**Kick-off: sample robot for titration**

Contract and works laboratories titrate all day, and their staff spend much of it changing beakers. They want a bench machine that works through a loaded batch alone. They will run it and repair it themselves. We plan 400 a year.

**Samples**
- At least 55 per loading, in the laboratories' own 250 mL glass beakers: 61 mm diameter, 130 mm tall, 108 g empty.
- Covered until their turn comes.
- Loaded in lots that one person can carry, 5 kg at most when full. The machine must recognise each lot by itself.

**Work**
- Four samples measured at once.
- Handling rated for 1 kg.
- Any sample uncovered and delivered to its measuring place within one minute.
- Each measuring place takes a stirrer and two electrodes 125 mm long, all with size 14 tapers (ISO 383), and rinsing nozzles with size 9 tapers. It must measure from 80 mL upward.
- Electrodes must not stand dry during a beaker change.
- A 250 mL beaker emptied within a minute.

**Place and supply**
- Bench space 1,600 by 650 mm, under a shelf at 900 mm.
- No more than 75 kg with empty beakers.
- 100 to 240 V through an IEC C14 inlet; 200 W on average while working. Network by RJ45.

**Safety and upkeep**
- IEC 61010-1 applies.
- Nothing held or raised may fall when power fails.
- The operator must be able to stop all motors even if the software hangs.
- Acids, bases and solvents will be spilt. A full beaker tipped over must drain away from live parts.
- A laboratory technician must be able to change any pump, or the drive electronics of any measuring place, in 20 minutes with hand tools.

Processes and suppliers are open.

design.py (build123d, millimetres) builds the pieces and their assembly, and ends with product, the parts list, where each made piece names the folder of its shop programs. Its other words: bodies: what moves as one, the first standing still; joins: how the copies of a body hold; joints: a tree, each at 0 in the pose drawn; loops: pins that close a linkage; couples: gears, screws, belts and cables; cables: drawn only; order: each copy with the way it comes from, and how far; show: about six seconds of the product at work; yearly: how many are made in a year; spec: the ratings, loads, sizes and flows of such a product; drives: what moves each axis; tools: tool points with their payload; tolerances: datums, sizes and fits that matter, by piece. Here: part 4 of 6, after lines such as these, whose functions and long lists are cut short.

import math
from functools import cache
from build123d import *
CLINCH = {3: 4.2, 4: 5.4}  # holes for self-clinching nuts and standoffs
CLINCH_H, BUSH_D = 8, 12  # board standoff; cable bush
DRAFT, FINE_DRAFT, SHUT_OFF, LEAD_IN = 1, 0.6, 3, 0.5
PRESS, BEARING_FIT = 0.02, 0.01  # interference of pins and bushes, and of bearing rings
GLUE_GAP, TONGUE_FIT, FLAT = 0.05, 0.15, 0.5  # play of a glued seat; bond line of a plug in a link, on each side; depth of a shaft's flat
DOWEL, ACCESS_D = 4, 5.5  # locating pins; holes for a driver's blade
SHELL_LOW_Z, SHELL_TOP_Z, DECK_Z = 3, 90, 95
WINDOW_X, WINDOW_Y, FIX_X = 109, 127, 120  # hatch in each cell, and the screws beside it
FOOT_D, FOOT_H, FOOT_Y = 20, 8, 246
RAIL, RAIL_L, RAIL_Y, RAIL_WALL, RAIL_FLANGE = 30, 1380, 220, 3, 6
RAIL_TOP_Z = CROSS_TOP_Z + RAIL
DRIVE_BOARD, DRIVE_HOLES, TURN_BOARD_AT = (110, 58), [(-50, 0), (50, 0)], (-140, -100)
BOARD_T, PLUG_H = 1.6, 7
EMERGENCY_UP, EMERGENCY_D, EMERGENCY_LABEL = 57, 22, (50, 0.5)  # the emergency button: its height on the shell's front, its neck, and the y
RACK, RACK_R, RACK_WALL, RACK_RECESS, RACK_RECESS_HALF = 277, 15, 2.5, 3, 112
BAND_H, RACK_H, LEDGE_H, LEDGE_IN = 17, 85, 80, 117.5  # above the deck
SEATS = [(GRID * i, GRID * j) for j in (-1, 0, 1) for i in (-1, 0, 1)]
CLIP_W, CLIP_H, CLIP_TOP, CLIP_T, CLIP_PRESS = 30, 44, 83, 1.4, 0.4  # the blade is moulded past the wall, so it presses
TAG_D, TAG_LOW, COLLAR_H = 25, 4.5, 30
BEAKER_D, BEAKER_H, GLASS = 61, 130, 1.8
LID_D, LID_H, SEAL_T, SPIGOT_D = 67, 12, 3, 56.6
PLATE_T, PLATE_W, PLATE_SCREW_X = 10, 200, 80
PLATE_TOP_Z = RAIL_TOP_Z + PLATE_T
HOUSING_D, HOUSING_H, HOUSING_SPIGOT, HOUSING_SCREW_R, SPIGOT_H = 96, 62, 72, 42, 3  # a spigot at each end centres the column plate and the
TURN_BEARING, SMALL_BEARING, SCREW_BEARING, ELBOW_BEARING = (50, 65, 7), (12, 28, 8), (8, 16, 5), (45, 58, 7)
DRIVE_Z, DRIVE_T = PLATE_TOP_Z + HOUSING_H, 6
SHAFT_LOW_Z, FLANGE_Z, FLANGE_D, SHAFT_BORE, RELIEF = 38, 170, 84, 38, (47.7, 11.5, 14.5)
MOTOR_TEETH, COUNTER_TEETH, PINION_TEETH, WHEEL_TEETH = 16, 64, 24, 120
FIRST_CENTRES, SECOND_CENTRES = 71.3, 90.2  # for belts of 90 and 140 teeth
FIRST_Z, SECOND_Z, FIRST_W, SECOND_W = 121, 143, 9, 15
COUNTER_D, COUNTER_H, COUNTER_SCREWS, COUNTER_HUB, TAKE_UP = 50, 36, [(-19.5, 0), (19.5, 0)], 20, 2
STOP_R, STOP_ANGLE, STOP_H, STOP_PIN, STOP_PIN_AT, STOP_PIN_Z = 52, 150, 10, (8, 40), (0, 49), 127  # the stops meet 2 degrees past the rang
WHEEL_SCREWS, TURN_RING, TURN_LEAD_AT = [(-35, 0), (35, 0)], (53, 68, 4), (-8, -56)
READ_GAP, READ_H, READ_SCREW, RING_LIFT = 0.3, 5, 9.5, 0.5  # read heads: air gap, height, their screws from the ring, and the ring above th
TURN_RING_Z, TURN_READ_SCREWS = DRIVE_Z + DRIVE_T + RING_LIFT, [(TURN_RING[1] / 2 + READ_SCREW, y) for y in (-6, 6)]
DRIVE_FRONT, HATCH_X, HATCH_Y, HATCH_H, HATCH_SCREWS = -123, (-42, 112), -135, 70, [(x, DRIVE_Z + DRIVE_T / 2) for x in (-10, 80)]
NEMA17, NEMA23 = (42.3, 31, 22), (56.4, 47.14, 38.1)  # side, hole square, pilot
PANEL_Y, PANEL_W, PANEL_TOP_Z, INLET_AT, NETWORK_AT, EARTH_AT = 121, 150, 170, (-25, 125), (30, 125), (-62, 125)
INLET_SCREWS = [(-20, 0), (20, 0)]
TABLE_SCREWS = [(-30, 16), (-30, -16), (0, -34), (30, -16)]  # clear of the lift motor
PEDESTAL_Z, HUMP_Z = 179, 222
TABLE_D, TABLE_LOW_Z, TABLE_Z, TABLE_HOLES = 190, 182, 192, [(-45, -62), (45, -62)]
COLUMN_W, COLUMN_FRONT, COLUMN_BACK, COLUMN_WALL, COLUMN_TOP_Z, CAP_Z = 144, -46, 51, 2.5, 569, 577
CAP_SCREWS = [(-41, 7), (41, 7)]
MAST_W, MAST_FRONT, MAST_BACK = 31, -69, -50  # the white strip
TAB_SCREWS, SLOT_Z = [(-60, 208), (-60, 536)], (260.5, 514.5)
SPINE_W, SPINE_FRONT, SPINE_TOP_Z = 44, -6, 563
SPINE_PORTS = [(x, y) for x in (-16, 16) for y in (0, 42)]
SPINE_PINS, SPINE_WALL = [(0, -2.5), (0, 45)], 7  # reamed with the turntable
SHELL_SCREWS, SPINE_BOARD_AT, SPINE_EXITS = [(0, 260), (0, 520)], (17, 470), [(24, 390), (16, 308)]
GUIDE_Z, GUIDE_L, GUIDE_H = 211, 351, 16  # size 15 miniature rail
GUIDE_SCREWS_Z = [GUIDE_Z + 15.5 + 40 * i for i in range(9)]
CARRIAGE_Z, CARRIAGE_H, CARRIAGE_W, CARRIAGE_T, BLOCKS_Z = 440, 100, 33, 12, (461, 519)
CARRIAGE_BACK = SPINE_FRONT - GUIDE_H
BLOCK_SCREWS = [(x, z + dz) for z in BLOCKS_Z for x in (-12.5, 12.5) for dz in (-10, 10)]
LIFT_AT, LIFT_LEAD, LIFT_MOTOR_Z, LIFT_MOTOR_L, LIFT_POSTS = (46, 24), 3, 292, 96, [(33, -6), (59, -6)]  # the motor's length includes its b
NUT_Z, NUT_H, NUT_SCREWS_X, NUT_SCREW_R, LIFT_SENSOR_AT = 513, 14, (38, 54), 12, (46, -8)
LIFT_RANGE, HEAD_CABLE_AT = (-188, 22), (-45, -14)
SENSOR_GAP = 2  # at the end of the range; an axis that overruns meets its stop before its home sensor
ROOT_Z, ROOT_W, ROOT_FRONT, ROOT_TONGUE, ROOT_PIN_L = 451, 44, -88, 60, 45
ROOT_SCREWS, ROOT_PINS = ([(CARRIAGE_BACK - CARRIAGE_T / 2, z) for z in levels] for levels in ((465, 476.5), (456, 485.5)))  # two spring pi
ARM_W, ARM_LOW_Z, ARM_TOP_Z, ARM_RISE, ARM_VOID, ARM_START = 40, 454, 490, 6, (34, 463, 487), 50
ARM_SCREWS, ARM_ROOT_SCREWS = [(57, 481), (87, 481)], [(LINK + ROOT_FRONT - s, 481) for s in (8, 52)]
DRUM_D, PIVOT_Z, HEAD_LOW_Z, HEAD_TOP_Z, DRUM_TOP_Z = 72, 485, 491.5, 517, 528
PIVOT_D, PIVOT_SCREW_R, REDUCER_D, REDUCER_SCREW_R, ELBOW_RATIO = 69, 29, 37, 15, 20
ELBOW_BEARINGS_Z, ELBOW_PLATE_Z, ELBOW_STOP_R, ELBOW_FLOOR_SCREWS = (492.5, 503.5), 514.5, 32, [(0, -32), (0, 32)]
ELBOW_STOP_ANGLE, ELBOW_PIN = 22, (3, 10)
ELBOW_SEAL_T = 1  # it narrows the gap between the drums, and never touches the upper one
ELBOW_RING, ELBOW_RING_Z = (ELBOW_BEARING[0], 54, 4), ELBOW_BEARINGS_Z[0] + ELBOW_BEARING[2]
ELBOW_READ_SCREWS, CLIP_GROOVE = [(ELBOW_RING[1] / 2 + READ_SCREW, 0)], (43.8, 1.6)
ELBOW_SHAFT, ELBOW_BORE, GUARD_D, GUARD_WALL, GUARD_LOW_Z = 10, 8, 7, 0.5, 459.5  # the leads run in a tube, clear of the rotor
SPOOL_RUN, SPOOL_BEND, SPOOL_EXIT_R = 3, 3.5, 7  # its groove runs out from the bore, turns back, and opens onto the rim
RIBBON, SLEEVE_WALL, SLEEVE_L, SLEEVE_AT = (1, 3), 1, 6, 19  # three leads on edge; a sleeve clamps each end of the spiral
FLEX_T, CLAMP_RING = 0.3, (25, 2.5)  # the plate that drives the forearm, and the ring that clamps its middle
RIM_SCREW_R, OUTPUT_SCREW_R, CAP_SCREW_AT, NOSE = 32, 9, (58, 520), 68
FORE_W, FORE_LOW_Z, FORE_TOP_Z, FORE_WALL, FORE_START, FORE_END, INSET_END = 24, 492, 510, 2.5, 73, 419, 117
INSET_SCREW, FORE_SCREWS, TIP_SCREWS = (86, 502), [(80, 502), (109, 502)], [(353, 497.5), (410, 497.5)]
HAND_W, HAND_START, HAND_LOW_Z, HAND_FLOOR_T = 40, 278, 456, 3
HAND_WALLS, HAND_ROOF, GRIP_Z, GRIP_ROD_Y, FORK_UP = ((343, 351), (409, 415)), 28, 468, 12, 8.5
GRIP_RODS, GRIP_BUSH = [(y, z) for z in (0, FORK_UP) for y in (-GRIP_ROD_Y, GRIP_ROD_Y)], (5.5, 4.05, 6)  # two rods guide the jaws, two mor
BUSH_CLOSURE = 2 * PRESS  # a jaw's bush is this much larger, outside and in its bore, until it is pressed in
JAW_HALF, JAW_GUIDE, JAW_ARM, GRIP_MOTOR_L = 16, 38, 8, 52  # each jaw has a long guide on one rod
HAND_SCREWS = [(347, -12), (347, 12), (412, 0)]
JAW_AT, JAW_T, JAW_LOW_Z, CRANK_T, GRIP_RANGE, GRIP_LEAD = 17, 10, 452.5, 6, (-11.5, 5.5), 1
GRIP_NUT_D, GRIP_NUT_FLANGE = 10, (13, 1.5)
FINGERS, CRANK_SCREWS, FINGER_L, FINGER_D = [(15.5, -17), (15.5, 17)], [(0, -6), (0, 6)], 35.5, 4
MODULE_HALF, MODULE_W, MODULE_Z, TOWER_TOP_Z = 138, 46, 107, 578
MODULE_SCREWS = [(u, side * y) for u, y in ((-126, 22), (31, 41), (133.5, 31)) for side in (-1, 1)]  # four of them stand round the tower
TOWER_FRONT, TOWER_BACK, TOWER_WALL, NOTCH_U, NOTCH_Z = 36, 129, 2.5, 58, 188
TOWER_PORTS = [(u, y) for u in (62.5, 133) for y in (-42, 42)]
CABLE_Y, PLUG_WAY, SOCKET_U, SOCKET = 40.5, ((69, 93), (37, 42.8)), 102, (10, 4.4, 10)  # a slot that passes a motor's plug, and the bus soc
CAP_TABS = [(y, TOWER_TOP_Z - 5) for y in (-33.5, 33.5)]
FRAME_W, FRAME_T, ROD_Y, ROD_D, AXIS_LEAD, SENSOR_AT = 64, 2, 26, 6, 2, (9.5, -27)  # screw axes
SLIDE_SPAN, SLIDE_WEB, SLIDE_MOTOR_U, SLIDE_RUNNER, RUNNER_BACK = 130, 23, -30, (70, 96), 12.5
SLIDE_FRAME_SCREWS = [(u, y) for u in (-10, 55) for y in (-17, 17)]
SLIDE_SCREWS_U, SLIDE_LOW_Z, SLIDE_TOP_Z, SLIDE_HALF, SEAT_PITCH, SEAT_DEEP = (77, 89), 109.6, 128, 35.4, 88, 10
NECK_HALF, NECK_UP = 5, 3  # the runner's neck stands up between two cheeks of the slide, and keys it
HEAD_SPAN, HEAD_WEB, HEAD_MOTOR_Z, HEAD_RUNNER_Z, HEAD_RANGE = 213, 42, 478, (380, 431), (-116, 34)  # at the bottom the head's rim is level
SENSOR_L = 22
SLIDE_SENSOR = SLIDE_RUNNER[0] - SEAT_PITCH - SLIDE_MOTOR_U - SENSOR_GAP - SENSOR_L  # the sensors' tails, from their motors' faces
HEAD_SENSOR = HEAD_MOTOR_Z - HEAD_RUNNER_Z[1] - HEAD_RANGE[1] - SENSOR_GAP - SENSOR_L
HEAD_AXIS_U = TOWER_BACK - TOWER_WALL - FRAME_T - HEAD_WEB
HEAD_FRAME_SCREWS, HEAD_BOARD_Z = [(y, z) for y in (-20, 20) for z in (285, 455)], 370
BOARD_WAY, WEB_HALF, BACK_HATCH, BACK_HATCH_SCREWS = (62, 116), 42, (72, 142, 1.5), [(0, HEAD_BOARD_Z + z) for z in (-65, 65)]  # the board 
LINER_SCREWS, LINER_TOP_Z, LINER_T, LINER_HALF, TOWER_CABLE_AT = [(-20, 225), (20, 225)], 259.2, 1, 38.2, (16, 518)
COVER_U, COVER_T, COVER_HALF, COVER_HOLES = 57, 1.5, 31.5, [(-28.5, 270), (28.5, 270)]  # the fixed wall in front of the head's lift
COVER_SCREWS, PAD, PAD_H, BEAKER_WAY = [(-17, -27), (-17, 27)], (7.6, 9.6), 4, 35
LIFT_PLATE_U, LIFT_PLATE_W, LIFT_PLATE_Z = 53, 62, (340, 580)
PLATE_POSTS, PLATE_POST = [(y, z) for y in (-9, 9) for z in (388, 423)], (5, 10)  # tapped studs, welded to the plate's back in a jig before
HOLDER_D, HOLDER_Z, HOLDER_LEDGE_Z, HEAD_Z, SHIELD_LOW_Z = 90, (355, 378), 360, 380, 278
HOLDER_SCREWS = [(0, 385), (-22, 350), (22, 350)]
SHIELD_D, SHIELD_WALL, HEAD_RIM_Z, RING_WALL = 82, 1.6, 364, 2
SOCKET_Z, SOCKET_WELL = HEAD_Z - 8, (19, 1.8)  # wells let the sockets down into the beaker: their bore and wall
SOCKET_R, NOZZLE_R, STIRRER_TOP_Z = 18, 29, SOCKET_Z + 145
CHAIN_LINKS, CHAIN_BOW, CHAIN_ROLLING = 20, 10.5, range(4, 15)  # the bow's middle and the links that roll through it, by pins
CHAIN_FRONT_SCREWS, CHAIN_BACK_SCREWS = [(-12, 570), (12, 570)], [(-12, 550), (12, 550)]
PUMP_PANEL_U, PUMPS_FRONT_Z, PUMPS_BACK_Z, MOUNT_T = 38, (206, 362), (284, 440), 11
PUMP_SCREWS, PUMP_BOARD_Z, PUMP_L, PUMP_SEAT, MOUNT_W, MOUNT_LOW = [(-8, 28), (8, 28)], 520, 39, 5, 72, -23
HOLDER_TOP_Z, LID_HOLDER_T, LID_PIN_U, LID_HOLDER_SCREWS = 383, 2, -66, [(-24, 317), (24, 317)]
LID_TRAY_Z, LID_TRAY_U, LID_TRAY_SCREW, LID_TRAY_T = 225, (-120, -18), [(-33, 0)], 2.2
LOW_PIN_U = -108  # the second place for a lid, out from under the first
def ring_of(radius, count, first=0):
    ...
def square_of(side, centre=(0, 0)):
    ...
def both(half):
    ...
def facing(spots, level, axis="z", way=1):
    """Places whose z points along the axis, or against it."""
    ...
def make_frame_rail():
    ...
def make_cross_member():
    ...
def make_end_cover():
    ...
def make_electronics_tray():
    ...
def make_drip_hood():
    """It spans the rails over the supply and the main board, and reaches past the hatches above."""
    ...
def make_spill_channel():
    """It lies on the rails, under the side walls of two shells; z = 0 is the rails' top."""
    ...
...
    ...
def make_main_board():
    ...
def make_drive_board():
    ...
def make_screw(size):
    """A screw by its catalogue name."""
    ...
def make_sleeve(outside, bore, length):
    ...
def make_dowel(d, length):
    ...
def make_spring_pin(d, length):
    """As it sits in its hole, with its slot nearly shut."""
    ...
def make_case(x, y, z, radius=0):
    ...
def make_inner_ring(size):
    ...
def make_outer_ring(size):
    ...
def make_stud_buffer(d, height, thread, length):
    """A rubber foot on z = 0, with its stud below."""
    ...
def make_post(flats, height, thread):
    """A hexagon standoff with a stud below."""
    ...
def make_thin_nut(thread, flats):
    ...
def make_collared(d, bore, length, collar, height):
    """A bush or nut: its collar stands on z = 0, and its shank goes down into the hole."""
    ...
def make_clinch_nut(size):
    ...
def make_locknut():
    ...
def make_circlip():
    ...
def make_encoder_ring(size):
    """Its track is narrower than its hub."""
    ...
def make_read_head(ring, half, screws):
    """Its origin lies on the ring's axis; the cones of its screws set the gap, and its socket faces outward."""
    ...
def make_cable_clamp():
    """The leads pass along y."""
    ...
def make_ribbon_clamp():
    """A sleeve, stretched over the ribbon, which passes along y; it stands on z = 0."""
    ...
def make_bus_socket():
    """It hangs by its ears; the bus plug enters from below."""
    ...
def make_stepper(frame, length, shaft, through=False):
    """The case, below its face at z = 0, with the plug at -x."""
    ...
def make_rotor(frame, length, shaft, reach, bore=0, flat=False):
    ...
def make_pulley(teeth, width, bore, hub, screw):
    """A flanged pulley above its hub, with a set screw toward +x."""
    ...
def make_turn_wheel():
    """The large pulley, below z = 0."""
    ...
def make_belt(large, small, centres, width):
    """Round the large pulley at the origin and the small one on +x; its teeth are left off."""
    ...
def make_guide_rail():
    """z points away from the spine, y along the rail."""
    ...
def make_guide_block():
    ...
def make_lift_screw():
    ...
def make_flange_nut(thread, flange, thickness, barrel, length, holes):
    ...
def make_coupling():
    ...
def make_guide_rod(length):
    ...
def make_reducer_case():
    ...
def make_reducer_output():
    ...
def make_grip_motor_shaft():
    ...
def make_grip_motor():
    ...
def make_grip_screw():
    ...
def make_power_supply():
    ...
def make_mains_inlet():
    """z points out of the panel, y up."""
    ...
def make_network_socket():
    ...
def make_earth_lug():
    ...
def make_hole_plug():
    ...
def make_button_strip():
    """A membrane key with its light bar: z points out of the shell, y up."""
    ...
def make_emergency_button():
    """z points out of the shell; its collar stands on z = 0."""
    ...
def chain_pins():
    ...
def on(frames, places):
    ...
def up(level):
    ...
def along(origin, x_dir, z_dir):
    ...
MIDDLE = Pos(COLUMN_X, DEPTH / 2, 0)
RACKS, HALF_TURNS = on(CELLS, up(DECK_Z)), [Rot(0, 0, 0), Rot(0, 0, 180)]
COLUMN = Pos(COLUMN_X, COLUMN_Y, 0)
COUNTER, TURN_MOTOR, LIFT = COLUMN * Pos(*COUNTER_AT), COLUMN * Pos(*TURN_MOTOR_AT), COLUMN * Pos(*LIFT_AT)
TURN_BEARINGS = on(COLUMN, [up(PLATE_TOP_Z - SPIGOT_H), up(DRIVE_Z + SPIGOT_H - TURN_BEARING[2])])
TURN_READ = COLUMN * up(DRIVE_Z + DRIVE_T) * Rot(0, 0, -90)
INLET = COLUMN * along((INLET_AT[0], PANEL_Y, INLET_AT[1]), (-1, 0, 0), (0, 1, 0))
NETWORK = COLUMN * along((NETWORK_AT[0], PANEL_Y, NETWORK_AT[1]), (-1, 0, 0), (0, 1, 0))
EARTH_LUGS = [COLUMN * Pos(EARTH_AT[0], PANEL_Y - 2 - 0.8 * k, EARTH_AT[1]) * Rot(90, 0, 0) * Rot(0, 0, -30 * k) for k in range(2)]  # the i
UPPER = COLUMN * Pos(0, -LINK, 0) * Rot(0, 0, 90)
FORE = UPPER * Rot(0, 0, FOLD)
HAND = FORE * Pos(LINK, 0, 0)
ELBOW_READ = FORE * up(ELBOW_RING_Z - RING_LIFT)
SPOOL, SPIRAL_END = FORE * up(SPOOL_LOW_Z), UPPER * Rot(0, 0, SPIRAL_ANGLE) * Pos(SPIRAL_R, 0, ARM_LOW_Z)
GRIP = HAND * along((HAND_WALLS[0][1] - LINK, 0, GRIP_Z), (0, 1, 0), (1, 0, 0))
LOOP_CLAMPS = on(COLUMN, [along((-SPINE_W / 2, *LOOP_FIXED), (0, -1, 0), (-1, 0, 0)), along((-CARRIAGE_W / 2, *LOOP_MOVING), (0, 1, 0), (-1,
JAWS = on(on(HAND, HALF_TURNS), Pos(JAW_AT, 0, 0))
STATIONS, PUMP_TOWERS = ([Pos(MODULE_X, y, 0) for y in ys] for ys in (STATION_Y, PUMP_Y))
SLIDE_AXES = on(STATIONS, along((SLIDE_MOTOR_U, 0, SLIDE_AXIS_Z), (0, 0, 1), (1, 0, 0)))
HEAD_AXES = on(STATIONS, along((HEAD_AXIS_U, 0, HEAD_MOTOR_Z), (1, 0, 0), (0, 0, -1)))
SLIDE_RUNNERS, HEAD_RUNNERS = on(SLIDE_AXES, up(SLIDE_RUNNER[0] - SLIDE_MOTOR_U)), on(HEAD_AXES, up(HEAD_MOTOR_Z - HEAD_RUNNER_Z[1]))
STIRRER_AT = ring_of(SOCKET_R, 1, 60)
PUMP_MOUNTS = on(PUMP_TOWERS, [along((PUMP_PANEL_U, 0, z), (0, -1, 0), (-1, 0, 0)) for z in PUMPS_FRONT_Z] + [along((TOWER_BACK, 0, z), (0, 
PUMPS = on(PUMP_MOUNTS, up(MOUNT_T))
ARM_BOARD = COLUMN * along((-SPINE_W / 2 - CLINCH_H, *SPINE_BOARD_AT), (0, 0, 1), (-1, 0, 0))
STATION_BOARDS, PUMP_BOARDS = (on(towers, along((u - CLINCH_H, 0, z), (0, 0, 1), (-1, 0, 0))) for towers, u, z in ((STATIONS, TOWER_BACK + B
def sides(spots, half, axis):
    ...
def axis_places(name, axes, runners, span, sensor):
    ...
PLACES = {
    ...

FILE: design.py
    "Label clip": on(on(RACKS, HALF_TURNS), Pos(RACK / 2 - RACK_RECESS - 0.1 - rack_lean(CLIP_TOP - BAND_H), 0, CLIP_TOP) * Rot(0, -FINE_DRAFT, 0) * along((0, 0, 0), (0, 0, 1), (1, 0, 0))),
    "Beaker": on(RACKS, facing(SEATS, BAND_H)),
    "Lid seal": on(RACKS, facing(SEATS, BAND_H + BEAKER_H)),
    "Lid": on(RACKS, facing(SEATS, BAND_H + BEAKER_H + SEAL_T)),
    "Column plate": [COLUMN * up(RAIL_TOP_Z)],
    "Column plate screw": on(MIDDLE, facing([(x, y) for x in both(PLATE_SCREW_X) for y in both(RAIL_Y)], PLATE_TOP_Z)),
    "Bearing housing": [COLUMN * up(PLATE_TOP_Z)],
    "Housing screw": on(COLUMN, facing(ring_of(HOUSING_SCREW_R, 4, 45), RAIL_TOP_Z, way=-1)),
    "Turn bearing outer ring": TURN_BEARINGS,
    "Turn bearing inner ring": TURN_BEARINGS,
    "Hollow shaft": [COLUMN * up(SHAFT_LOW_Z)],
    "Shaft locknut": [COLUMN * up(PLATE_TOP_Z - 14)],
    "Turn pulley": [COLUMN * up(FLANGE_Z)],
    "Turn pulley screw": on(COLUMN, facing(WHEEL_SCREWS, TABLE_LOW_Z - 3)),
    "Turn stop pin": [COLUMN * Pos(*STOP_PIN_AT, STOP_PIN_Z)],
    "Drive plate": [COLUMN * up(DRIVE_Z)],
    "Drive plate screw": on(COLUMN, facing(ring_of(HOUSING_SCREW_R, 4, 45), DRIVE_Z + DRIVE_T)),
    "Stop spacer": on(COLUMN, facing(stop_spots(), DRIVE_Z + DRIVE_T)),
    "Rubber stop": on(COLUMN, facing(stop_spots(), DRIVE_Z + DRIVE_T)),
    "Stop screw": on(COLUMN, facing(stop_spots(), DRIVE_Z + DRIVE_T + STOP_H)),
    "Turn encoder ring": [COLUMN * up(TURN_RING_Z)],
    "Turn encoder head": [TURN_READ],
    "Turn cable bush": on(COLUMN, facing([TURN_LEAD_AT], DRIVE_Z + DRIVE_T)),
    "Turn encoder screw": on(TURN_READ, facing(TURN_READ_SCREWS, READ_H)),
    "Counter housing": [COUNTER * up(DRIVE_Z - COUNTER_H)],
    "Counter housing screw": on(COUNTER, facing(COUNTER_SCREWS, DRIVE_Z + DRIVE_T)),
    "Counter bearing outer ring": on(COUNTER, [up(DRIVE_Z - COUNTER_H), up(DRIVE_Z - SMALL_BEARING[2])]),
    "Counter bearing inner ring": on(COUNTER, [up(DRIVE_Z - COUNTER_H), up(DRIVE_Z - SMALL_BEARING[2])]),
    "Countershaft": [COUNTER * up(DRIVE_Z - COUNTER_H) * Rot(0, 0, 90)],
    "Counter spacer": [COUNTER * up(DRIVE_Z)],
    "Counter pulley": [COUNTER * up(FIRST_Z) * Rot(0, 0, -90)],
    "Pinion pulley": [COUNTER * up(SECOND_Z) * Rot(0, 0, -90)],
    "Counter set screw": on(COUNTER, facing([(0, FIRST_Z + 4), (0, SECOND_Z + 4)], FLAT - SMALL_BEARING[0] / 2 - 4, "y", -1)),
    "Turn motor": [TURN_MOTOR * up(DRIVE_Z) * Rot(0, 0, 180)],
    "Turn rotor": [TURN_MOTOR * up(DRIVE_Z)],
    "Turn motor screw": on(TURN_MOTOR, facing(square_of(NEMA23[1]), DRIVE_Z + DRIVE_T)),
    "Motor pulley": [TURN_MOTOR * up(FIRST_Z)],
    "Motor set screw": on(TURN_MOTOR, facing([(0, FIRST_Z + 4)], 6.35 / 2 - FLAT + 5, "x")),
    "First belt": [COUNTER * up(FIRST_Z + 9.8)],
    "Second belt": [COLUMN * up(SECOND_Z + 9.8) * Rot(0, 0, -90)],
    "Connector panel": [COLUMN * Pos(0, PANEL_Y, PLATE_TOP_Z)],
    "Panel screw": on(COLUMN, facing([(x, PANEL_Y - 12) for x in both(60)], PLATE_TOP_Z + 2)),
    "Mains inlet": [INLET],
    "Inlet screw": on(INLET, facing(INLET_SCREWS, 3)),
    "Inlet clinch nut": on(INLET, facing(INLET_SCREWS, -2, way=-1)),
    "Network socket": [NETWORK],
    "Network nut": [NETWORK * up(-6)],
    "Earth clinch nut": on(COLUMN, facing([EARTH_AT], PANEL_Y, "y")),
    "Earth lug": EARTH_LUGS,
    "Earth lock washer": on(COLUMN, facing([EARTH_AT], PANEL_Y - 3.6, "y", -1)),
    "Earth screw": on(COLUMN, facing([EARTH_AT], PANEL_Y - 4.1, "y", -1)),
    "Pedestal": [COLUMN * up(SHELL_TOP_Z)],
    "Pedestal screw": on(COLUMN, facing([(x, 0) for x in both(FIX_X)], SHELL_TOP_Z + 2.5)),
    "Hole plug": on(COLUMN, facing([(x, 0) for x in both(FIX_X)], PEDESTAL_Z)),
    "Hatch post": on(COLUMN, facing(HATCH_SCREWS, DRIVE_FRONT, "y", -1)),
    "Hatch cover": [COLUMN * up(SHELL_TOP_Z)],
    "Hatch screw": on(COLUMN, facing(HATCH_SCREWS, HATCH_Y - 2, "y", -1)),
    "Turntable": [COLUMN * up(TABLE_LOW_Z)],
    "Turntable screw": on(COLUMN, facing(TABLE_SCREWS, TABLE_Z)),
    "Spine": [COLUMN * up(TABLE_Z)],
    "Column strip": [COLUMN * up(TABLE_Z)],
    "Spine screw": on(COLUMN, facing(SPINE_PORTS + [(0, (MAST_FRONT + MAST_BACK) / 2)], TABLE_LOW_Z + 4.5, way=-1)),
    "Spine dowel": on(COLUMN, facing(SPINE_PINS, TABLE_Z - 8)),
    "Guide rail": [COLUMN * Pos(0, SPINE_FRONT, GUIDE_Z) * Rot(90, 0, 0)],
    "Guide rail screw": on(COLUMN, facing([(0, z) for z in GUIDE_SCREWS_Z], SPINE_FRONT - 5.5, "y", -1)),
    "Guide block": [COLUMN * Pos(0, SPINE_FRONT, z) * Rot(90, 0, 0) for z in BLOCKS_Z],
    "Carriage": [COLUMN * up(CARRIAGE_Z)],
    "Block screw": on(COLUMN, facing(BLOCK_SCREWS, CARRIAGE_BACK - CARRIAGE_T + 3.3, "y", -1)),
    "Nut bracket": [LIFT * up(NUT_Z)],
    "Nut bracket screw": on(COLUMN, facing([(x, NUT_Z + NUT_H / 2) for x in NUT_SCREWS_X], CARRIAGE_BACK - CARRIAGE_T, "y", -1)),
    "Main lift nut": [LIFT * up(NUT_Z)],
    "Main lift nut screw": on(LIFT, facing([(0, y) for y in both(NUT_SCREW_R)], NUT_Z - 4, way=-1)),
    "Main lift lead screw": [LIFT * up(LIFT_MOTOR_Z + 18)],
    "Shaft coupling": [LIFT * up(LIFT_MOTOR_Z + 7)],
    "Coupling set screw": on(LIFT, facing([(0, LIFT_MOTOR_Z + 11)], 7.5 - FLAT, "x") + facing([(0, LIFT_MOTOR_Z + 23)], 9 - FLAT, "x")),
    "Main lift motor": [LIFT * up(LIFT_MOTOR_Z) * Rot(0, 0, 90)],
    "Main lift rotor": [LIFT * up(LIFT_MOTOR_Z)],
    "Lift motor plate": [LIFT * up(LIFT_MOTOR_Z)],
    "Main lift motor screw": on(LIFT, facing(square_of(NEMA17[1]), LIFT_MOTOR_Z + 4)),
    "Motor post": on(COLUMN, facing(LIFT_POSTS, TABLE_Z)),
    "Motor post screw": on(COLUMN, facing(LIFT_POSTS, LIFT_MOTOR_Z + 4)),
    "Head plate": [COLUMN * up(SPINE_TOP_Z)],
    "Head plate screw": on(COLUMN, facing(SPINE_PORTS, COLUMN_TOP_Z)),
    "Screw bearing outer ring": [LIFT * up(COLUMN_TOP_Z - 4)],
    "Screw bearing inner ring": [LIFT * up(COLUMN_TOP_Z - 4)],
    "Bearing nut, thread lock": [LIFT * up(COLUMN_TOP_Z + 1)],
    "Main lift home sensor": on(COLUMN, facing([LIFT_SENSOR_AT], NUT_Z + NUT_H + LIFT_RANGE[1] + SENSOR_GAP)),
    "Main lift sensor nut": on(COLUMN, facing([LIFT_SENSOR_AT], SPINE_TOP_Z, way=-1)),
    "Column cable bush": on(COLUMN, facing(SPINE_EXITS[:1], -SPINE_W / 2, "x", -1) + facing(SPINE_EXITS[1:], SPINE_W / 2, "x") + facing([HEAD_CABLE_AT], SPINE_TOP_Z, way=-1)),
    "Cable clamp": LOOP_CLAMPS,
    "Cable clamp screw": on(LOOP_CLAMPS, up(1.5)),
    "Board post": on(ARM_BOARD, facing(DRIVE_HOLES, -CLINCH_H)),
    "Arm board screw": on(ARM_BOARD, facing(DRIVE_HOLES, BOARD_T)),
    "Right column panel": [COLUMN * up(TABLE_Z)],
    "Left column panel": [COLUMN * up(TABLE_Z)],
    "Column panel screw": on(COLUMN, sides(TAB_SCREWS, MAST_W / 2 + 1.5, "x")),
    "Column shell": [COLUMN * up(TABLE_Z)],
    "Column shell screw": on(COLUMN, facing(SHELL_SCREWS, COLUMN_BACK, "y")),
    "Column cap": [COLUMN * up(COLUMN_TOP_Z)],
    "Column cap screw": on(COLUMN, facing(CAP_SCREWS, CAP_Z)),
    "Arm root": [COLUMN * up(ROOT_Z)],
    "Root screw": on(COLUMN, sides(ROOT_SCREWS, ROOT_W / 2, "x")),
    "Root dowel": on(COLUMN, facing(ROOT_PINS, -ROOT_PIN_L / 2, "x")),
    "Upper arm": [UPPER * up(ARM_LOW_Z)],
    "Upper arm screw": on(UPPER, facing(ARM_SCREWS, ARM_W / 2, "y") + facing(ARM_SCREWS + ARM_ROOT_SCREWS, -ARM_W / 2, "y", -1)),
    "Elbow housing": [UPPER * up(ARM_LOW_Z)],
    "Elbow floor": [UPPER * up(ARM_LOW_Z - 1.5)],
    "Elbow floor screw": on(UPPER, facing(ELBOW_FLOOR_SCREWS, ARM_LOW_Z - 1.5, way=-1)),
    "Elbow pivot": [UPPER * up(PIVOT_Z)],
    "Pivot screw": on(UPPER, facing(ring_of(PIVOT_SCREW_R, 4), ARM_TOP_Z)),
    "Elbow stop pin": on(UPPER, facing(elbow_stop_spot(), PIVOT_Z)),
    "Elbow motor": [UPPER * up(PIVOT_Z) * Rot(0, 0, 180)],
    "Elbow rotor": [UPPER * up(PIVOT_Z)],
    "Elbow motor screw": on(UPPER, facing(square_of(NEMA17[1]), PIVOT_Z - 21, way=-1)),
    "Reducer case": [UPPER * up(PIVOT_Z + 3)],
    "Reducer eccentric": [UPPER * up(PIVOT_Z + 4)],
    "Reducer output": [FORE * up(ELBOW_PLATE_Z - 10.45)],
    "Reducer screw": on(UPPER, facing(ring_of(REDUCER_SCREW_R, 4), PIVOT_Z, way=-1)),
    "Elbow seal": [UPPER * up(ARM_TOP_Z)],
    "Elbow bearing outer ring": on(UPPER, [up(z) for z in ELBOW_BEARINGS_Z]),
    "Elbow bearing inner ring": on(UPPER, [up(z) for z in ELBOW_BEARINGS_Z]),
    "Elbow encoder ring": [UPPER * up(ELBOW_RING_Z)],
    "Elbow encoder head": [ELBOW_READ],
    "Elbow encoder screw": on(ELBOW_READ, facing(ELBOW_READ_SCREWS, READ_H)),
    "Cable tube": [FORE * up(GUARD_LOW_Z)],
    "Cable spool": [SPOOL],
    "Ribbon clamp": [SPIRAL_END * Pos(0, -SLEEVE_AT), SPOOL * Pos(0, -2 * SPOOL_BEND) * Rot(0, 0, 90)],
    "Pivot circlip": [UPPER * up(ELBOW_BEARINGS_Z[1] + ELBOW_BEARING[2])],
    "Elbow head": [FORE * up(HEAD_LOW_Z)],
    "Elbow plate": [FORE * up(ELBOW_PLATE_Z)],
    "Elbow clamp ring": [FORE * up(ELBOW_PLATE_Z + FLEX_T)],
    "Elbow cable bush": [FORE * up(ELBOW_PLATE_Z + FLEX_T + CLAMP_RING[1])],
    "Output screw": on(FORE, facing(ring_of(OUTPUT_SCREW_R, 4, 45), ELBOW_PLATE_Z + FLEX_T + CLAMP_RING[1])),
    "Rim screw": on(FORE, facing(ring_of(RIM_SCREW_R, 4, 45), ELBOW_PLATE_Z + FLEX_T)),
    "Elbow cap": [FORE * up(HEAD_TOP_Z)],
    "Elbow cap screw": on(FORE, facing([CAP_SCREW_AT], -12.68, "y", -1)),
    "Forearm": [FORE * up(FORE_LOW_Z)],
    "Forearm cover": [FORE * along((0, FORE_W / 2 - FORE_WALL - TONGUE_FIT, (FORE_LOW_Z + FORE_TOP_Z) / 2), (1, 0, 0), (0, 1, 0))],
    "Forearm screw": on(FORE, facing([INSET_SCREW], FORE_W / 2 - TONGUE_FIT, "y") + facing(FORE_SCREWS, -FORE_W / 2, "y", -1)),
    "Gripper screw": on(FORE, sides(TIP_SCREWS, FORE_W / 2, "y")),
    "Gripper housing": [HAND * up(HAND_LOW_Z)],
    "Gripper frame": [HAND * up(HAND_LOW_Z)],
    "Gripper floor": [HAND * up(HAND_LOW_Z - HAND_FLOOR_T)],
    "Gripper floor screw": on(FORE, facing(HAND_SCREWS, HAND_LOW_Z - HAND_FLOOR_T, way=-1)),
    "Grip motor": [GRIP],
    "Grip motor shaft": [GRIP],
    "Grip motor set screw": on(FORE, facing([(sum(HAND_WALLS[0]) / 2, 0)], HAND_LOW_Z, way=-1)),
    "Grip lead screw": [GRIP * up(0.2)],
    "Grip journal pin": [GRIP * up(52)],
    "Grip rod": on(GRIP, facing(GRIP_RODS, -7)),
    "Jaw": on(JAWS, up(GRIP_Z)),
    "Jaw bush": on(JAWS, facing([(GRIP_ROD_Y, GRIP_Z)], JAW_T / 2, "x", -1) + facing([(GRIP_ROD_Y, GRIP_Z)], JAW_T / 2 - JAW_GUIDE, "x")),
    "Grip nut": on(JAWS, facing([(0, GRIP_Z)], JAW_T / 2 - GRIP_NUT_FLANGE[1], "x")),
    "Finger crank": on(JAWS, up(JAW_LOW_Z - CRANK_T)),
    "Crank screw": on(JAWS, facing(CRANK_SCREWS, JAW_LOW_Z - CRANK_T, way=-1)),
    "Finger": on(JAWS, facing(FINGERS, JAW_LOW_Z - CRANK_T)),
    "Finger tip": on(JAWS, facing(FINGERS, JAW_LOW_Z - CRANK_T - FINGER_L + 2)),
    "Module foot": on(STATIONS, up(DECK_Z)),
    "Pump foot": on(PUMP_TOWERS, up(DECK_Z)),
    "Bus socket": on(STATIONS, Pos(SOCKET_U, CABLE_Y, MODULE_Z)) + on(PUMP_TOWERS, Pos(SOCKET_U, -CABLE_Y, MODULE_Z)),
    "Module screw": on(STATIONS + PUMP_TOWERS, facing(MODULE_SCREWS, MODULE_Z)),
    "Tower screw": on(STATIONS + PUMP_TOWERS, facing(TOWER_PORTS, DECK_Z + 3, way=-1)),
    "Station tower": on(STATIONS, up(MODULE_Z)),
    "Tower cable bush": on(STATIONS, facing([TOWER_CABLE_AT], TOWER_BACK, "x")),
    "Station cap": on(STATIONS, up(TOWER_TOP_Z)),
    "Tower cap screw": on(STATIONS + PUMP_TOWERS, facing(CAP_TABS, TOWER_BACK + 2.05, "x")),
    "Tower cap clinch nut": on(STATIONS + PUMP_TOWERS, facing(CAP_TABS, TOWER_BACK - TOWER_WALL, "x", -1)),
    "Tower liner": on(STATIONS, up(MODULE_Z)),
    "Liner clinch nut": on(STATIONS, facing(LINER_SCREWS, TOWER_BACK - TOWER_WALL - LINER_T, "x", -1)),
    "Liner screw": on(STATIONS, facing(LINER_SCREWS, TOWER_BACK, "x")),
    **axis_places("Slide", SLIDE_AXES, SLIDE_RUNNERS, SLIDE_SPAN, SLIDE_SENSOR),
    "Slide frame screw": on(STATIONS, facing(SLIDE_FRAME_SCREWS, DECK_Z - FRAME_T, way=-1)),
    "Slide": on(STATIONS, up(SLIDE_LOW_Z)),
    "Slide screw": on(STATIONS, facing([(u, 0) for u in SLIDE_SCREWS_U], SLIDE_LOW_Z + NECK_UP + 2)),
    "Beaker adapter": on(STATIONS, facing([(0, 0), (SEAT_PITCH, 0)], SLIDE_TOP_Z - SEAT_DEEP)),
    **axis_places("Lift", HEAD_AXES, HEAD_RUNNERS, HEAD_SPAN, HEAD_SENSOR),
    "Lift cover": STATIONS,
    "Lift cover screw": on(HEAD_AXES, facing(COVER_SCREWS, -COVER_T, way=-1) + facing(COVER_SCREWS, HEAD_SPAN + 2 * FRAME_T + COVER_T)),
    "Lift frame screw": on(STATIONS, facing(HEAD_FRAME_SCREWS, TOWER_BACK, "x")),
    "Lift frame clinch nut": on(STATIONS, facing(HEAD_FRAME_SCREWS, HEAD_AXIS_U + HEAD_WEB, "x", -1)),
    "Tower hatch": on(STATIONS, Pos(TOWER_BACK, 0, HEAD_BOARD_Z)),
    "Tower hatch screw": on(STATIONS, facing(BACK_HATCH_SCREWS, TOWER_BACK + BACK_HATCH[2], "x")),
    "Tower standoff": on(STATION_BOARDS + PUMP_BOARDS, facing(DRIVE_HOLES, -CLINCH_H)),
    "Tower board screw": on(STATION_BOARDS + PUMP_BOARDS, facing(DRIVE_HOLES, BOARD_T)),
    "Lift plate": on(STATIONS, Pos(LIFT_PLATE_U, 0, LIFT_PLATE_Z[0])),
    "Lift plate standoff": on(STATIONS, facing(PLATE_POSTS, LIFT_PLATE_U + 2, "x")),
    "Lift plate washer": on(STATIONS, facing(PLATE_POSTS, HEAD_AXIS_U + RUNNER_BACK, "x")),
    "Lift plate screw": on(STATIONS, facing(PLATE_POSTS, HEAD_AXIS_U + RUNNER_BACK + 0.5, "x")),

    "Head holder": on(STATIONS, up(HOLDER_Z[1])),
    "Holder screw": on(STATIONS, facing(HOLDER_SCREWS, LIFT_PLATE_U - 4.15, "x", -1)),
    "Shield": on(STATIONS, up(HOLDER_LEDGE_Z)),
    "Titration head": on(STATIONS, up(HEAD_RIM_Z)),
    "Spray nozzle": on(STATIONS, [Rot(0, 0, 120 * k) * Pos(NOZZLE_R, 0, HEAD_Z) for k in range(3)]),
    "Rod stirrer": on(STATIONS, Pos(*STIRRER_AT[0], SOCKET_Z)),
    "Stirrer shaft": on(STATIONS, Pos(*STIRRER_AT[0], SOCKET_Z)),
    "Chain fixed end": STATIONS, "Chain moving end": STATIONS,
    "Chain link": on(STATIONS, [chain_pins()[n] for n in CHAIN_ROLLING]),
    "Chain front screw": on(STATIONS, facing(CHAIN_FRONT_SCREWS, LIFT_PLATE_U - 3, "x", -1)),
    "Chain back screw": on(STATIONS, facing(CHAIN_BACK_SCREWS, TOWER_BACK + 3, "x")),
    "Chain back clinch nut": on(STATIONS, facing(CHAIN_BACK_SCREWS, TOWER_BACK - TOWER_WALL, "x", -1)),
    "Pump tower": on(PUMP_TOWERS, up(MODULE_Z)),
    "Pump cap": on(PUMP_TOWERS, up(TOWER_TOP_Z)),
    "Pump panel": on(PUMP_TOWERS, Pos(PUMP_PANEL_U, 0, SLIDE_LOW_Z - 0.1)),
    "Pump mount": PUMP_MOUNTS,
    "Pump head": PUMPS, "Pump motor": PUMPS, "Pump rotor": PUMPS, "Pump tube": PUMPS,
    "Pump screw": on(PUMPS, facing(PUMP_SCREWS, PUMP_L - PUMP_SEAT)),
    "Pump clinch nut": on(PUMP_TOWERS, facing(pump_screws(PUMPS_FRONT_Z), PUMP_PANEL_U + 2, "x") + facing(pump_screws(PUMPS_BACK_Z), TOWER_BACK - TOWER_WALL, "x", -1)),
    "Lid holder": on(PUMP_TOWERS, up(HOLDER_TOP_Z)),
    "Lid holder screw": on(PUMP_TOWERS, facing(LID_HOLDER_SCREWS, PUMP_PANEL_U - LID_HOLDER_T, "x", -1)),
    "Lid holder clinch nut": on(PUMP_TOWERS, facing(LID_HOLDER_SCREWS, PUMP_PANEL_U + 2, "x")),
    "Lid pin": on(PUMP_TOWERS, [Pos(LID_PIN_U, 0, HOLDER_TOP_Z), Pos(LOW_PIN_U, 0, LID_TRAY_Z)]),
    "Lid pin screw": on(PUMP_TOWERS, facing([(LID_PIN_U, 0)], HOLDER_TOP_Z - LID_HOLDER_T, way=-1) + facing([(LOW_PIN_U, 0)], LID_TRAY_Z - LID_TRAY_T, way=-1)),
    "Lid tray": on(PUMP_TOWERS, up(MODULE_Z)),
    "Lid tray insert": on(PUMP_TOWERS, facing(LID_TRAY_SCREW, MODULE_Z)),
    "Lid tray screw": on(PUMP_TOWERS, facing(LID_TRAY_SCREW, MODULE_Z + 3)),
}

# Set screws, and all screws in the turn drive, the column, the arm and the screw axes, go in with thread lock.
SCREWS = {
    "Frame screw": "ISO7380 M5x12", "End cover screw": "ISO7380 M4x8", "Tray screw": "ISO7380 M4x8", "Supply screw": "ISO7380 M4x6",
    "Tray board screw": "ISO7380 M3x6", "Shell screw": "ISO4762 M5x12", "Deck screw": "TAPPING 3.5x13", "Module plate screw": "TAPPING 3.5x13",
    "Handle screw": "TAPPING 3.5x16", "Rack screw": "TAPPING 3.5x13", "Column plate screw": "ISO7380 M5x16", "Housing screw": "ISO7380 M5x20",
    "Turn pulley screw": "ISO4762 M4x16", "Drive plate screw": "ISO7380 M5x16", "Counter housing screw": "ISO4017 M5x12", "Counter set screw": "ISO4026 M4x4",
    "Turn motor screw": "ISO7380 M5x12", "Motor set screw": "ISO4026 M3x5", "Panel screw": "ISO7380 M4x8", "Inlet screw": "ISO10642 M3x8",
    "Earth screw": "ISO7380 M4x8", "Pedestal screw": "TAPPING 3.5x9.5", "Turntable screw": "ISO10642 M5x20", "Spine screw": "ISO7380 M5x20",
    "Guide rail screw": "ISO4762 M3x12", "Block screw": "ISO4762 M3x12", "Nut bracket screw": "ISO7380 M4x20", "Main lift nut screw": "ISO7380 M3x12",
    "Main lift motor screw": "ISO7380 M3x8", "Motor post screw": "ISO7380 M4x8", "Head plate screw": "ISO7380 M5x16", "Arm board screw": "ISO7380 M3x6",
    "Column panel screw": "ISO7380 M3x6", "Column shell screw": "ISO7380 M3x8", "Column cap screw": "ISO10642 M3x12", "Coupling set screw": "ISO4026 M3x5", "Root screw": "ISO10642 M4x12",
    "Upper arm screw": "ISO10642 M3x8", "Elbow floor screw": "ISO7380 M3x6", "Pivot screw": "ISO10642 M3x10", "Elbow motor screw": "ISO4762 M3x25",
    "Reducer screw": "ISO10642 M3x8", "Output screw": "ISO7380 M3x8", "Rim screw": "ISO4762 M2.5x4", "Elbow cap screw": "ISO7380 M3x6",
    "Forearm screw": "ISO10642 M3x8", "Gripper screw": "ISO10642 M3x8", "Gripper floor screw": "ISO10642 M3x8", "Grip motor set screw": "ISO4026 M3x4",
    "Crank screw": "ISO10642 M3x12", "Module screw": "ISO7380 M4x16", "Tower screw": "ISO7380 M4x20", "Liner screw": "ISO7380 M3x6",
    "Slide rod screw": "ISO7380 M3x8", "Slide motor screw": "ISO7380 M3x6", "Slide nut screw": "ISO7380 M3x10", "Slide frame screw": "TAPPING 3.5x9.5",
    "Slide screw": "ISO4762 M3x10", "Lift rod screw": "ISO7380 M3x8", "Lift motor screw": "ISO7380 M3x6", "Lift nut screw": "ISO7380 M3x10",
    "Lift frame screw": "ISO7380 M4x8", "Tower board screw": "ISO7380 M3x6", "Holder screw": "ISO7380 M3x6", "Chain front screw": "ISO7380 M3x5",
    "Chain back screw": "ISO7380 M3x8", "Pump screw": "ISO4762 M4x50", "Lid holder screw": "ISO7380 M3x6", "Lid tray screw": "ISO4762 M3x8",
    "Lid pin screw": "ISO7380 M3x6", "Strap screw": "ISO7380 M4x6", "Tag screw": "TAPPING 3.5x9.5", "Stop screw": "ISO4762 M6x16",
    "Hatch screw": "ISO7380 M3x6", "Tower cap screw": "ISO7380 M3x6", "Hood screw": "ISO7380 M5x8", "Turn encoder screw": "ISO10642 M3x10",
    "Elbow encoder screw": "ISO10642 M3x10", "Cable clamp screw": "ISO7380 M3x6", "Lift cover screw": "ISO7380 M3x4",
    "Tower hatch screw": "ISO7380 M3x8", "Lift plate screw": "ISO4762 M3x35",
}
CLINCH_NUTS = {f"{place} clinch nut": size for size, places in ((3, ("Inlet", "Liner", "Chain back", "Lid holder", "Tower cap")), (4, ("Tray", "Earth", "Lift frame", "Pump"))) for place in places}


def copies(name, piece=None):
    piece = piece or make_screw(SCREWS[name])
    return [place * piece for place in PLACES[name]]


if __name__ == "__main__":
    assembly = Compound(children=[
        *copies("Frame rail", make_frame_rail()),  # Frame rail
        *copies("Cross member", make_cross_member()),  # Cross member
        *copies("Frame screw"),  # Frame screw
        *copies("Rubber foot", make_stud_buffer(FOOT_D, FOOT_H, 6, 6)),  # Rubber foot
        *copies("End cover", make_end_cover()),  # End cover
        *copies("End cover screw"),  # End cover screw
        *copies("Electronics tray", make_electronics_tray()),  # Electronics tray
        *copies("Tray screw"),  # Tray screw
        *copies("Power supply", make_power_supply()),  # Power supply
        *copies("Supply strap", make_supply_strap()),  # Supply strap
        *copies("Supply screw"),  # Supply screw
        *copies("Strap screw"),  # Strap screw
        *copies("Tray clinch nut", make_clinch_nut(4)),  # Tray clinch nut
        *copies("Main board", make_main_board()),  # Main board
        *copies("Drive board", make_drive_board()),  # Drive board
        *copies("Tray standoff", make_sleeve(CLINCH[3], 3, CLINCH_H)),  # Tray standoff
        *copies("Tray board screw"),  # Tray board screw
        *copies("Drip hood", make_drip_hood()),  # Drip hood
        *copies("Hood screw"),  # Hood screw
        *copies("Spill channel", make_spill_channel()),  # Spill channel
        *copies("Bay shell", make_bay_shell()),  # Bay shell
        *copies("Middle shell", make_middle_shell()),  # Middle shell
        *copies("Shell screw"),  # Shell screw
        *copies("Button strip", make_button_strip()),  # Button strip
        *copies("Emergency label", make_sleeve(EMERGENCY_LABEL[0], EMERGENCY_D + 0.5, EMERGENCY_LABEL[1])),  # Emergency label
        *copies("Emergency button", make_emergency_button()),  # Emergency button
        *copies("Emergency nut", make_sleeve(28, EMERGENCY_D, 4)),  # Emergency nut
        *copies("Rack deck", make_rack_deck()),  # Rack deck
        *copies("Rack reader", make_case(both(25), both(25), (0, 2), 2)),  # Rack reader
        *copies("Deck screw"),  # Deck screw
        *copies("Module plate", make_module_plate()),  # Module plate
        *copies("Module plate screw"),  # Module plate screw
        *copies("Rack base", make_rack_base()),  # Rack base
        *copies("Rack tag", make_sleeve(TAG_D, 4, 1)),  # Rack tag
        *copies("Tag screw"),  # Tag screw
        *copies("Rack body", make_rack_body()),  # Rack body
        *copies("Rack top", make_rack_top()),  # Rack top
        *copies("Rack handle", make_rack_handle()),  # Rack handle
        *copies("Handle screw"),  # Handle screw
        *copies("Rack screw"),  # Rack screw
        *copies("Label clip", make_label_clip()),  # Label clip
        *copies("Beaker", make_beaker()),  # Beaker
        *copies("Lid seal", make_lid_seal()),  # Lid seal
        *copies("Lid", make_lid()),  # Lid
        *copies("Column plate", make_column_plate()),  # Column plate
        *copies("Column plate screw"),  # Column plate screw
        *copies("Bearing housing", make_bearing_housing()),  # Bearing housing
        *copies("Housing screw"),  # Housing screw
        *copies("Turn bearing outer ring", make_outer_ring(TURN_BEARING)),  # Turn bearing outer ring
        *copies("Turn bearing inner ring", make_inner_ring(TURN_BEARING)),  # Turn bearing inner ring
        *copies("Hollow shaft", make_hollow_shaft()),  # Hollow shaft
        *copies("Shaft locknut", make_locknut()),  # Shaft locknut
        *copies("Turn pulley", make_turn_wheel()),  # Turn pulley
        *copies("Turn pulley screw"),  # Turn pulley screw
        *copies("Turn stop pin", make_dowel(*STOP_PIN)),  # Turn stop pin
        *copies("Drive plate", make_drive_plate()),  # Drive plate
        *copies("Drive plate screw"),  # Drive plate screw
        *copies("Stop spacer", make_sleeve(12, 6.4, STOP_H)),  # Stop spacer
        *copies("Rubber stop", make_sleeve(16, 11.6, STOP_H)),  # Rubber stop
        *copies("Stop screw"),  # Stop screw
        *copies("Turn encoder ring", make_encoder_ring(TURN_RING)),  # Turn encoder ring
        *copies("Turn encoder head", make_read_head(TURN_RING, 11, TURN_READ_SCREWS)),  # Turn encoder head
        *copies("Turn cable bush", make_collared(8 + PRESS, 6, DRIVE_T + 0.5, 10.5, 1)),  # Turn cable bush
        *copies("Turn encoder screw"),  # Turn encoder screw
        *copies("Counter housing", make_counter_housing()),  # Counter housing
        *copies("Counter housing screw"),  # Counter housing screw
        *copies("Counter bearing outer ring", make_outer_ring(SMALL_BEARING)),  # Counter bearing outer ring
        *copies("Counter bearing inner ring", make_inner_ring(SMALL_BEARING)),  # Counter bearing inner ring
        *copies("Countershaft", make_countershaft()),  # Countershaft
        *copies("Counter spacer", make_sleeve(16, 12.1, FIRST_Z - DRIVE_Z)),  # Counter spacer
        *copies("Counter pulley", make_pulley(COUNTER_TEETH, FIRST_W, SMALL_BEARING[0], COUNTER_HUB, 4)),  # Counter pulley
        *copies("Pinion pulley", make_pulley(PINION_TEETH, SECOND_W, SMALL_BEARING[0], COUNTER_HUB, 4)),  # Pinion pulley
        *copies("Counter set screw"),  # Counter set screw
        *copies("Turn motor", make_stepper(NEMA23, 72, 6.35)),  # Turn motor
        *copies("Turn rotor", make_rotor(NEMA23, 72, 6.35, 25, flat=True)),  # Turn rotor
        *copies("Turn motor screw"),  # Turn motor screw
        *copies("Motor pulley", make_pulley(MOTOR_TEETH, FIRST_W, 6.35, 15, 3)),  # Motor pulley
        *copies("Motor set screw"),  # Motor set screw
        *copies("First belt", make_belt(COUNTER_TEETH, MOTOR_TEETH, FIRST_CENTRES, FIRST_W)),  # First belt
        *copies("Second belt", make_belt(WHEEL_TEETH, PINION_TEETH, SECOND_CENTRES, SECOND_W)),  # Second belt
        *copies("Connector panel", make_connector_panel()),  # Connector panel
        *copies("Panel screw"),  # Panel screw
        *copies("Mains inlet", make_mains_inlet()),  # Mains inlet
        *copies("Inlet screw"),  # Inlet screw
        *copies("Inlet clinch nut", make_clinch_nut(3)),  # Inlet clinch nut
        *copies("Network socket", make_network_socket()),  # Network socket
        *copies("Network nut", make_sleeve(26, 20, 4)),  # Network nut
        *copies("Earth clinch nut", make_clinch_nut(4)),  # Earth clinch nut
        *copies("Earth lug", make_earth_lug()),  # Earth lug
        *copies("Earth lock washer", make_sleeve(8, 4.3, 0.5)),  # Earth lock washer
        *copies("Earth screw"),  # Earth screw
        *copies("Pedestal", make_pedestal()),  # Pedestal
        *copies("Pedestal screw"),  # Pedestal screw
        *copies("Hole plug", make_hole_plug()),  # Hole plug
        *copies("Hatch post", make_post(5.5, DRIVE_FRONT - HATCH_Y, 3)),  # Hatch post
        *copies("Hatch cover", make_hatch_cover()),  # Hatch cover
        *copies("Hatch screw"),  # Hatch screw
        *copies("Turntable", make_turntable()),  # Turntable
        *copies("Turntable screw"),  # Turntable screw
        *copies("Spine", make_spine()),  # Spine
        *copies("Column strip", make_column_strip()),  # Column strip
        *copies("Spine screw"),  # Spine screw
        *copies("Spine dowel", make_dowel(DOWEL, 16)),  # Spine dowel
        *copies("Guide rail", make_guide_rail()),  # Guide rail
        *copies("Guide rail screw"),  # Guide rail screw
        *copies("Guide block", make_guide_block()),  # Guide block
        *copies("Carriage", make_carriage()),  # Carriage
        *copies("Block screw"),  # Block screw
        *copies("Nut bracket", make_nut_bracket()),  # Nut bracket
        *copies("Nut bracket screw"),  # Nut bracket screw
        *copies("Main lift nut", make_flange_nut(12, 32, 4, 18, 18, [(0, y) for y in both(NUT_SCREW_R)])),  # Main lift nut
        *copies("Main lift nut screw"),  # Main lift nut screw
        *copies("Main lift lead screw", make_lift_screw()),  # Main lift lead screw
        *copies("Shaft coupling", make_coupling()),  # Shaft coupling
        *copies("Coupling set screw"),  # Coupling set screw
        *copies("Main lift motor", make_stepper(NEMA17, LIFT_MOTOR_L, 5)),  # Main lift motor
        *copies("Main lift rotor", make_rotor(NEMA17, LIFT_MOTOR_L, 5, 16, flat=True)),  # Main lift rotor
        *copies("Lift motor plate", make_lift_motor_plate()),  # Lift motor plate
        *copies("Main lift motor screw"),  # Main lift motor screw
        *copies("Motor post", make_post(7, LIFT_MOTOR_Z - TABLE_Z, 4)),  # Motor post
        *copies("Motor post screw"),  # Motor post screw
        *copies("Head plate", make_head_plate()),  # Head plate
        *copies("Head plate screw"),  # Head plate screw
        *copies("Screw bearing outer ring", make_outer_ring(SCREW_BEARING)),  # Screw bearing outer ring
        *copies("Screw bearing inner ring", make_inner_ring(SCREW_BEARING)),  # Screw bearing inner ring
        *copies("Bearing nut, thread lock", make_thin_nut(8, 13)),  # Bearing nut, thread lock
        *copies("Main lift home sensor", make_sleeve(5, 0, SENSOR_L)),  # Main lift home sensor
        *copies("Main lift sensor nut", make_thin_nut(5, 8)),  # Main lift sensor nut
        *copies("Column cable bush", make_collared(BUSH_D + PRESS, 10.6, 3.5, 15, 1)),  # Column cable bush
        *copies("Cable clamp", make_cable_clamp()),  # Cable clamp
        *copies("Cable clamp screw"),  # Cable clamp screw
        *copies("Board post", make_post(5.5, CLINCH_H, 3)),  # Board post
        *copies("Arm board screw"),  # Arm board screw
        *copies("Right column panel", make_right_column_panel()),  # Right column panel
        *copies("Left column panel", make_left_column_panel()),  # Left column panel
        *copies("Column panel screw"),  # Column panel screw
        *copies("Column shell", make_column_shell()),  # Column shell
        *copies("Column shell screw"),  # Column shell screw
        *copies("Column cap", make_column_cap()),  # Column cap
        *copies("Column cap screw"),  # Column cap screw
        *copies("Arm root", make_arm_root()),  # Arm root
        *copies("Root screw"),  # Root screw
        *copies("Root dowel", make_spring_pin(DOWEL, ROOT_PIN_L)),  # Root dowel
        *copies("Upper arm", make_upper_arm()),  # Upper arm
        *copies("Upper arm screw"),  # Upper arm screw
        *copies("Elbow housing", make_elbow_housing()),  # Elbow housing
        *copies("Elbow floor", make_elbow_floor()),  # Elbow floor
        *copies("Elbow floor screw"),  # Elbow floor screw
        *copies("Elbow pivot", make_elbow_pivot()),  # Elbow pivot
        *copies("Pivot screw"),  # Pivot screw
        *copies("Elbow stop pin", make_dowel(*ELBOW_PIN)),  # Elbow stop pin
        *copies("Elbow motor", make_stepper(NEMA17, 21, ELBOW_SHAFT, through=True)),  # Elbow motor
        *copies("Elbow rotor", make_rotor(NEMA17, 21, ELBOW_SHAFT, 18, bore=ELBOW_BORE)),  # Elbow rotor
        *copies("Elbow motor screw"),  # Elbow motor screw
        *copies("Reducer case", make_reducer_case()),  # Reducer case
        *copies("Reducer eccentric", make_sleeve(14, ELBOW_SHAFT - PRESS, 15)),  # Reducer eccentric
        *copies("Reducer output", make_reducer_output()),  # Reducer output
        *copies("Reducer screw"),  # Reducer screw
        *copies("Elbow seal", make_sleeve(DRUM_D - 0.4, PIVOT_D + 0.2, ELBOW_SEAL_T)),  # Elbow seal
        *copies("Elbow bearing outer ring", make_outer_ring(ELBOW_BEARING)),  # Elbow bearing outer ring
        *copies("Elbow bearing inner ring", make_inner_ring(ELBOW_BEARING)),  # Elbow bearing inner ring
        *copies("Elbow encoder ring", make_encoder_ring(ELBOW_RING)),  # Elbow encoder ring
        *copies("Elbow encoder head", make_read_head(ELBOW_RING, 4.4, ELBOW_READ_SCREWS)),  # Elbow encoder head
        *copies("Elbow encoder screw"),  # Elbow encoder screw
        *copies("Cable tube", make_cable_tube()),  # Cable tube
        *copies("Cable spool", make_cable_spool()),  # Cable spool
        *copies("Ribbon clamp", make_ribbon_clamp()),  # Ribbon clamp
        *copies("Pivot circlip", make_circlip()),  # Pivot circlip
        *copies("Elbow head", make_elbow_head()),  # Elbow head
        *copies("Elbow plate", make_elbow_plate()),  # Elbow plate
        *copies("Elbow clamp ring", make_elbow_clamp_ring()),  # Elbow clamp ring
        *copies("Elbow cable bush", make_collared(8 + PRESS, 6, CLAMP_RING[1] + FLEX_T, 10.5, 1)),  # Elbow cable bush
        *copies("Output screw"),  # Output screw
        *copies("Rim screw"),  # Rim screw
        *copies("Elbow cap", make_elbow_cap()),  # Elbow cap
        *copies("Elbow cap screw"),  # Elbow cap screw
        *copies("Forearm", make_forearm()),  # Forearm
        *copies("Forearm cover", make_forearm_cover()),  # Forearm cover
        *copies("Forearm screw"),  # Forearm screw
        *copies("Gripper screw"),  # Gripper screw
        *copies("Gripper housing", make_gripper_housing()),  # Gripper housing
        *copies("Gripper frame", make_gripper_frame()),  # Gripper frame
        *copies("Gripper floor", make_gripper_floor()),  # Gripper floor
        *copies("Gripper floor screw"),  # Gripper floor screw
        *copies("Grip motor", make_grip_motor()),  # Grip motor
        *copies("Grip motor shaft", make_grip_motor_shaft()),  # Grip motor shaft
        *copies("Grip motor set screw"),  # Grip motor set screw
        *copies("Grip lead screw", make_grip_screw()),  # Grip lead screw
        *copies("Grip journal pin", make_dowel(3, 12)),  # Grip journal pin
        *copies("Grip rod", make_dowel(4, 70)),  # Grip rod
        *copies("Jaw", make_jaw()),  # Jaw
        *copies("Jaw bush", make_sleeve(GRIP_BUSH[0] + BUSH_CLOSURE, GRIP_BUSH[1] + BUSH_CLOSURE, GRIP_BUSH[2])),  # Jaw bush
        *copies("Grip nut", make_collared(GRIP_NUT_D + 2 * PRESS, 6, JAW_T - GRIP_NUT_FLANGE[1], GRIP_NUT_FLANGE[0] - 0.2, GRIP_NUT_FLANGE[1])),  # Grip nut
        *copies("Finger crank", make_finger_crank()),  # Finger crank
        *copies("Crank screw"),  # Crank screw
        *copies("Finger", make_finger()),  # Finger
        *copies("Finger tip", make_sleeve(7, FINGER_D - 0.2, 9)),  # Finger tip
        *copies("Module foot", make_module_foot()),  # Module foot
        *copies("Pump foot", make_pump_foot()),  # Pump foot
        *copies("Bus socket", make_bus_socket()),  # Bus socket
        *copies("Module screw"),  # Module screw
        *copies("Tower screw"),  # Tower screw
        *copies("Station tower", make_station_tower()),  # Station tower
        *copies("Tower cable bush", make_collared(BUSH_D + PRESS, 10.6, 3.5, 15, 1)),  # Tower cable bush
        *copies("Station cap", make_station_cap()),  # Station cap
        *copies("Tower cap screw"),  # Tower cap screw
        *copies("Tower cap clinch nut", make_clinch_nut(3)),  # Tower cap clinch nut
        *copies("Tower liner", make_tower_liner()),  # Tower liner
        *copies("Liner clinch nut", make_clinch_nut(3)),  # Liner clinch nut
        *copies("Liner screw"),  # Liner screw
        *copies("Slide frame", make_slide_frame()),  # Slide frame
        *copies("Slide runner", make_slide_runner()),  # Slide runner
        *copies("Slide rod", make_guide_rod(SLIDE_SPAN)),  # Slide rod
        *copies("Slide rod screw"),  # Slide rod screw
        *copies("Slide motor", make_stepper(NEMA17, 40, 8)),  # Slide motor
        *copies("Slide lead screw", make_rotor(NEMA17, 40, 8, SLIDE_SPAN - 2)),  # Slide lead screw
        *copies("Slide nut", make_flange_nut(8, 22, 3.5, 10.2, 11.5, ring_of(8, 4))),  # Slide nut
        *copies("Slide motor screw"),  # Slide motor screw
        *copies("Slide nut screw"),  # Slide nut screw
        *copies("Slide home sensor", make_sleeve(5, 0, SENSOR_L)),  # Slide home sensor
        *copies("Slide sensor nut", make_thin_nut(5, 8)),  # Slide sensor nut
        *copies("Slide frame screw"),  # Slide frame screw
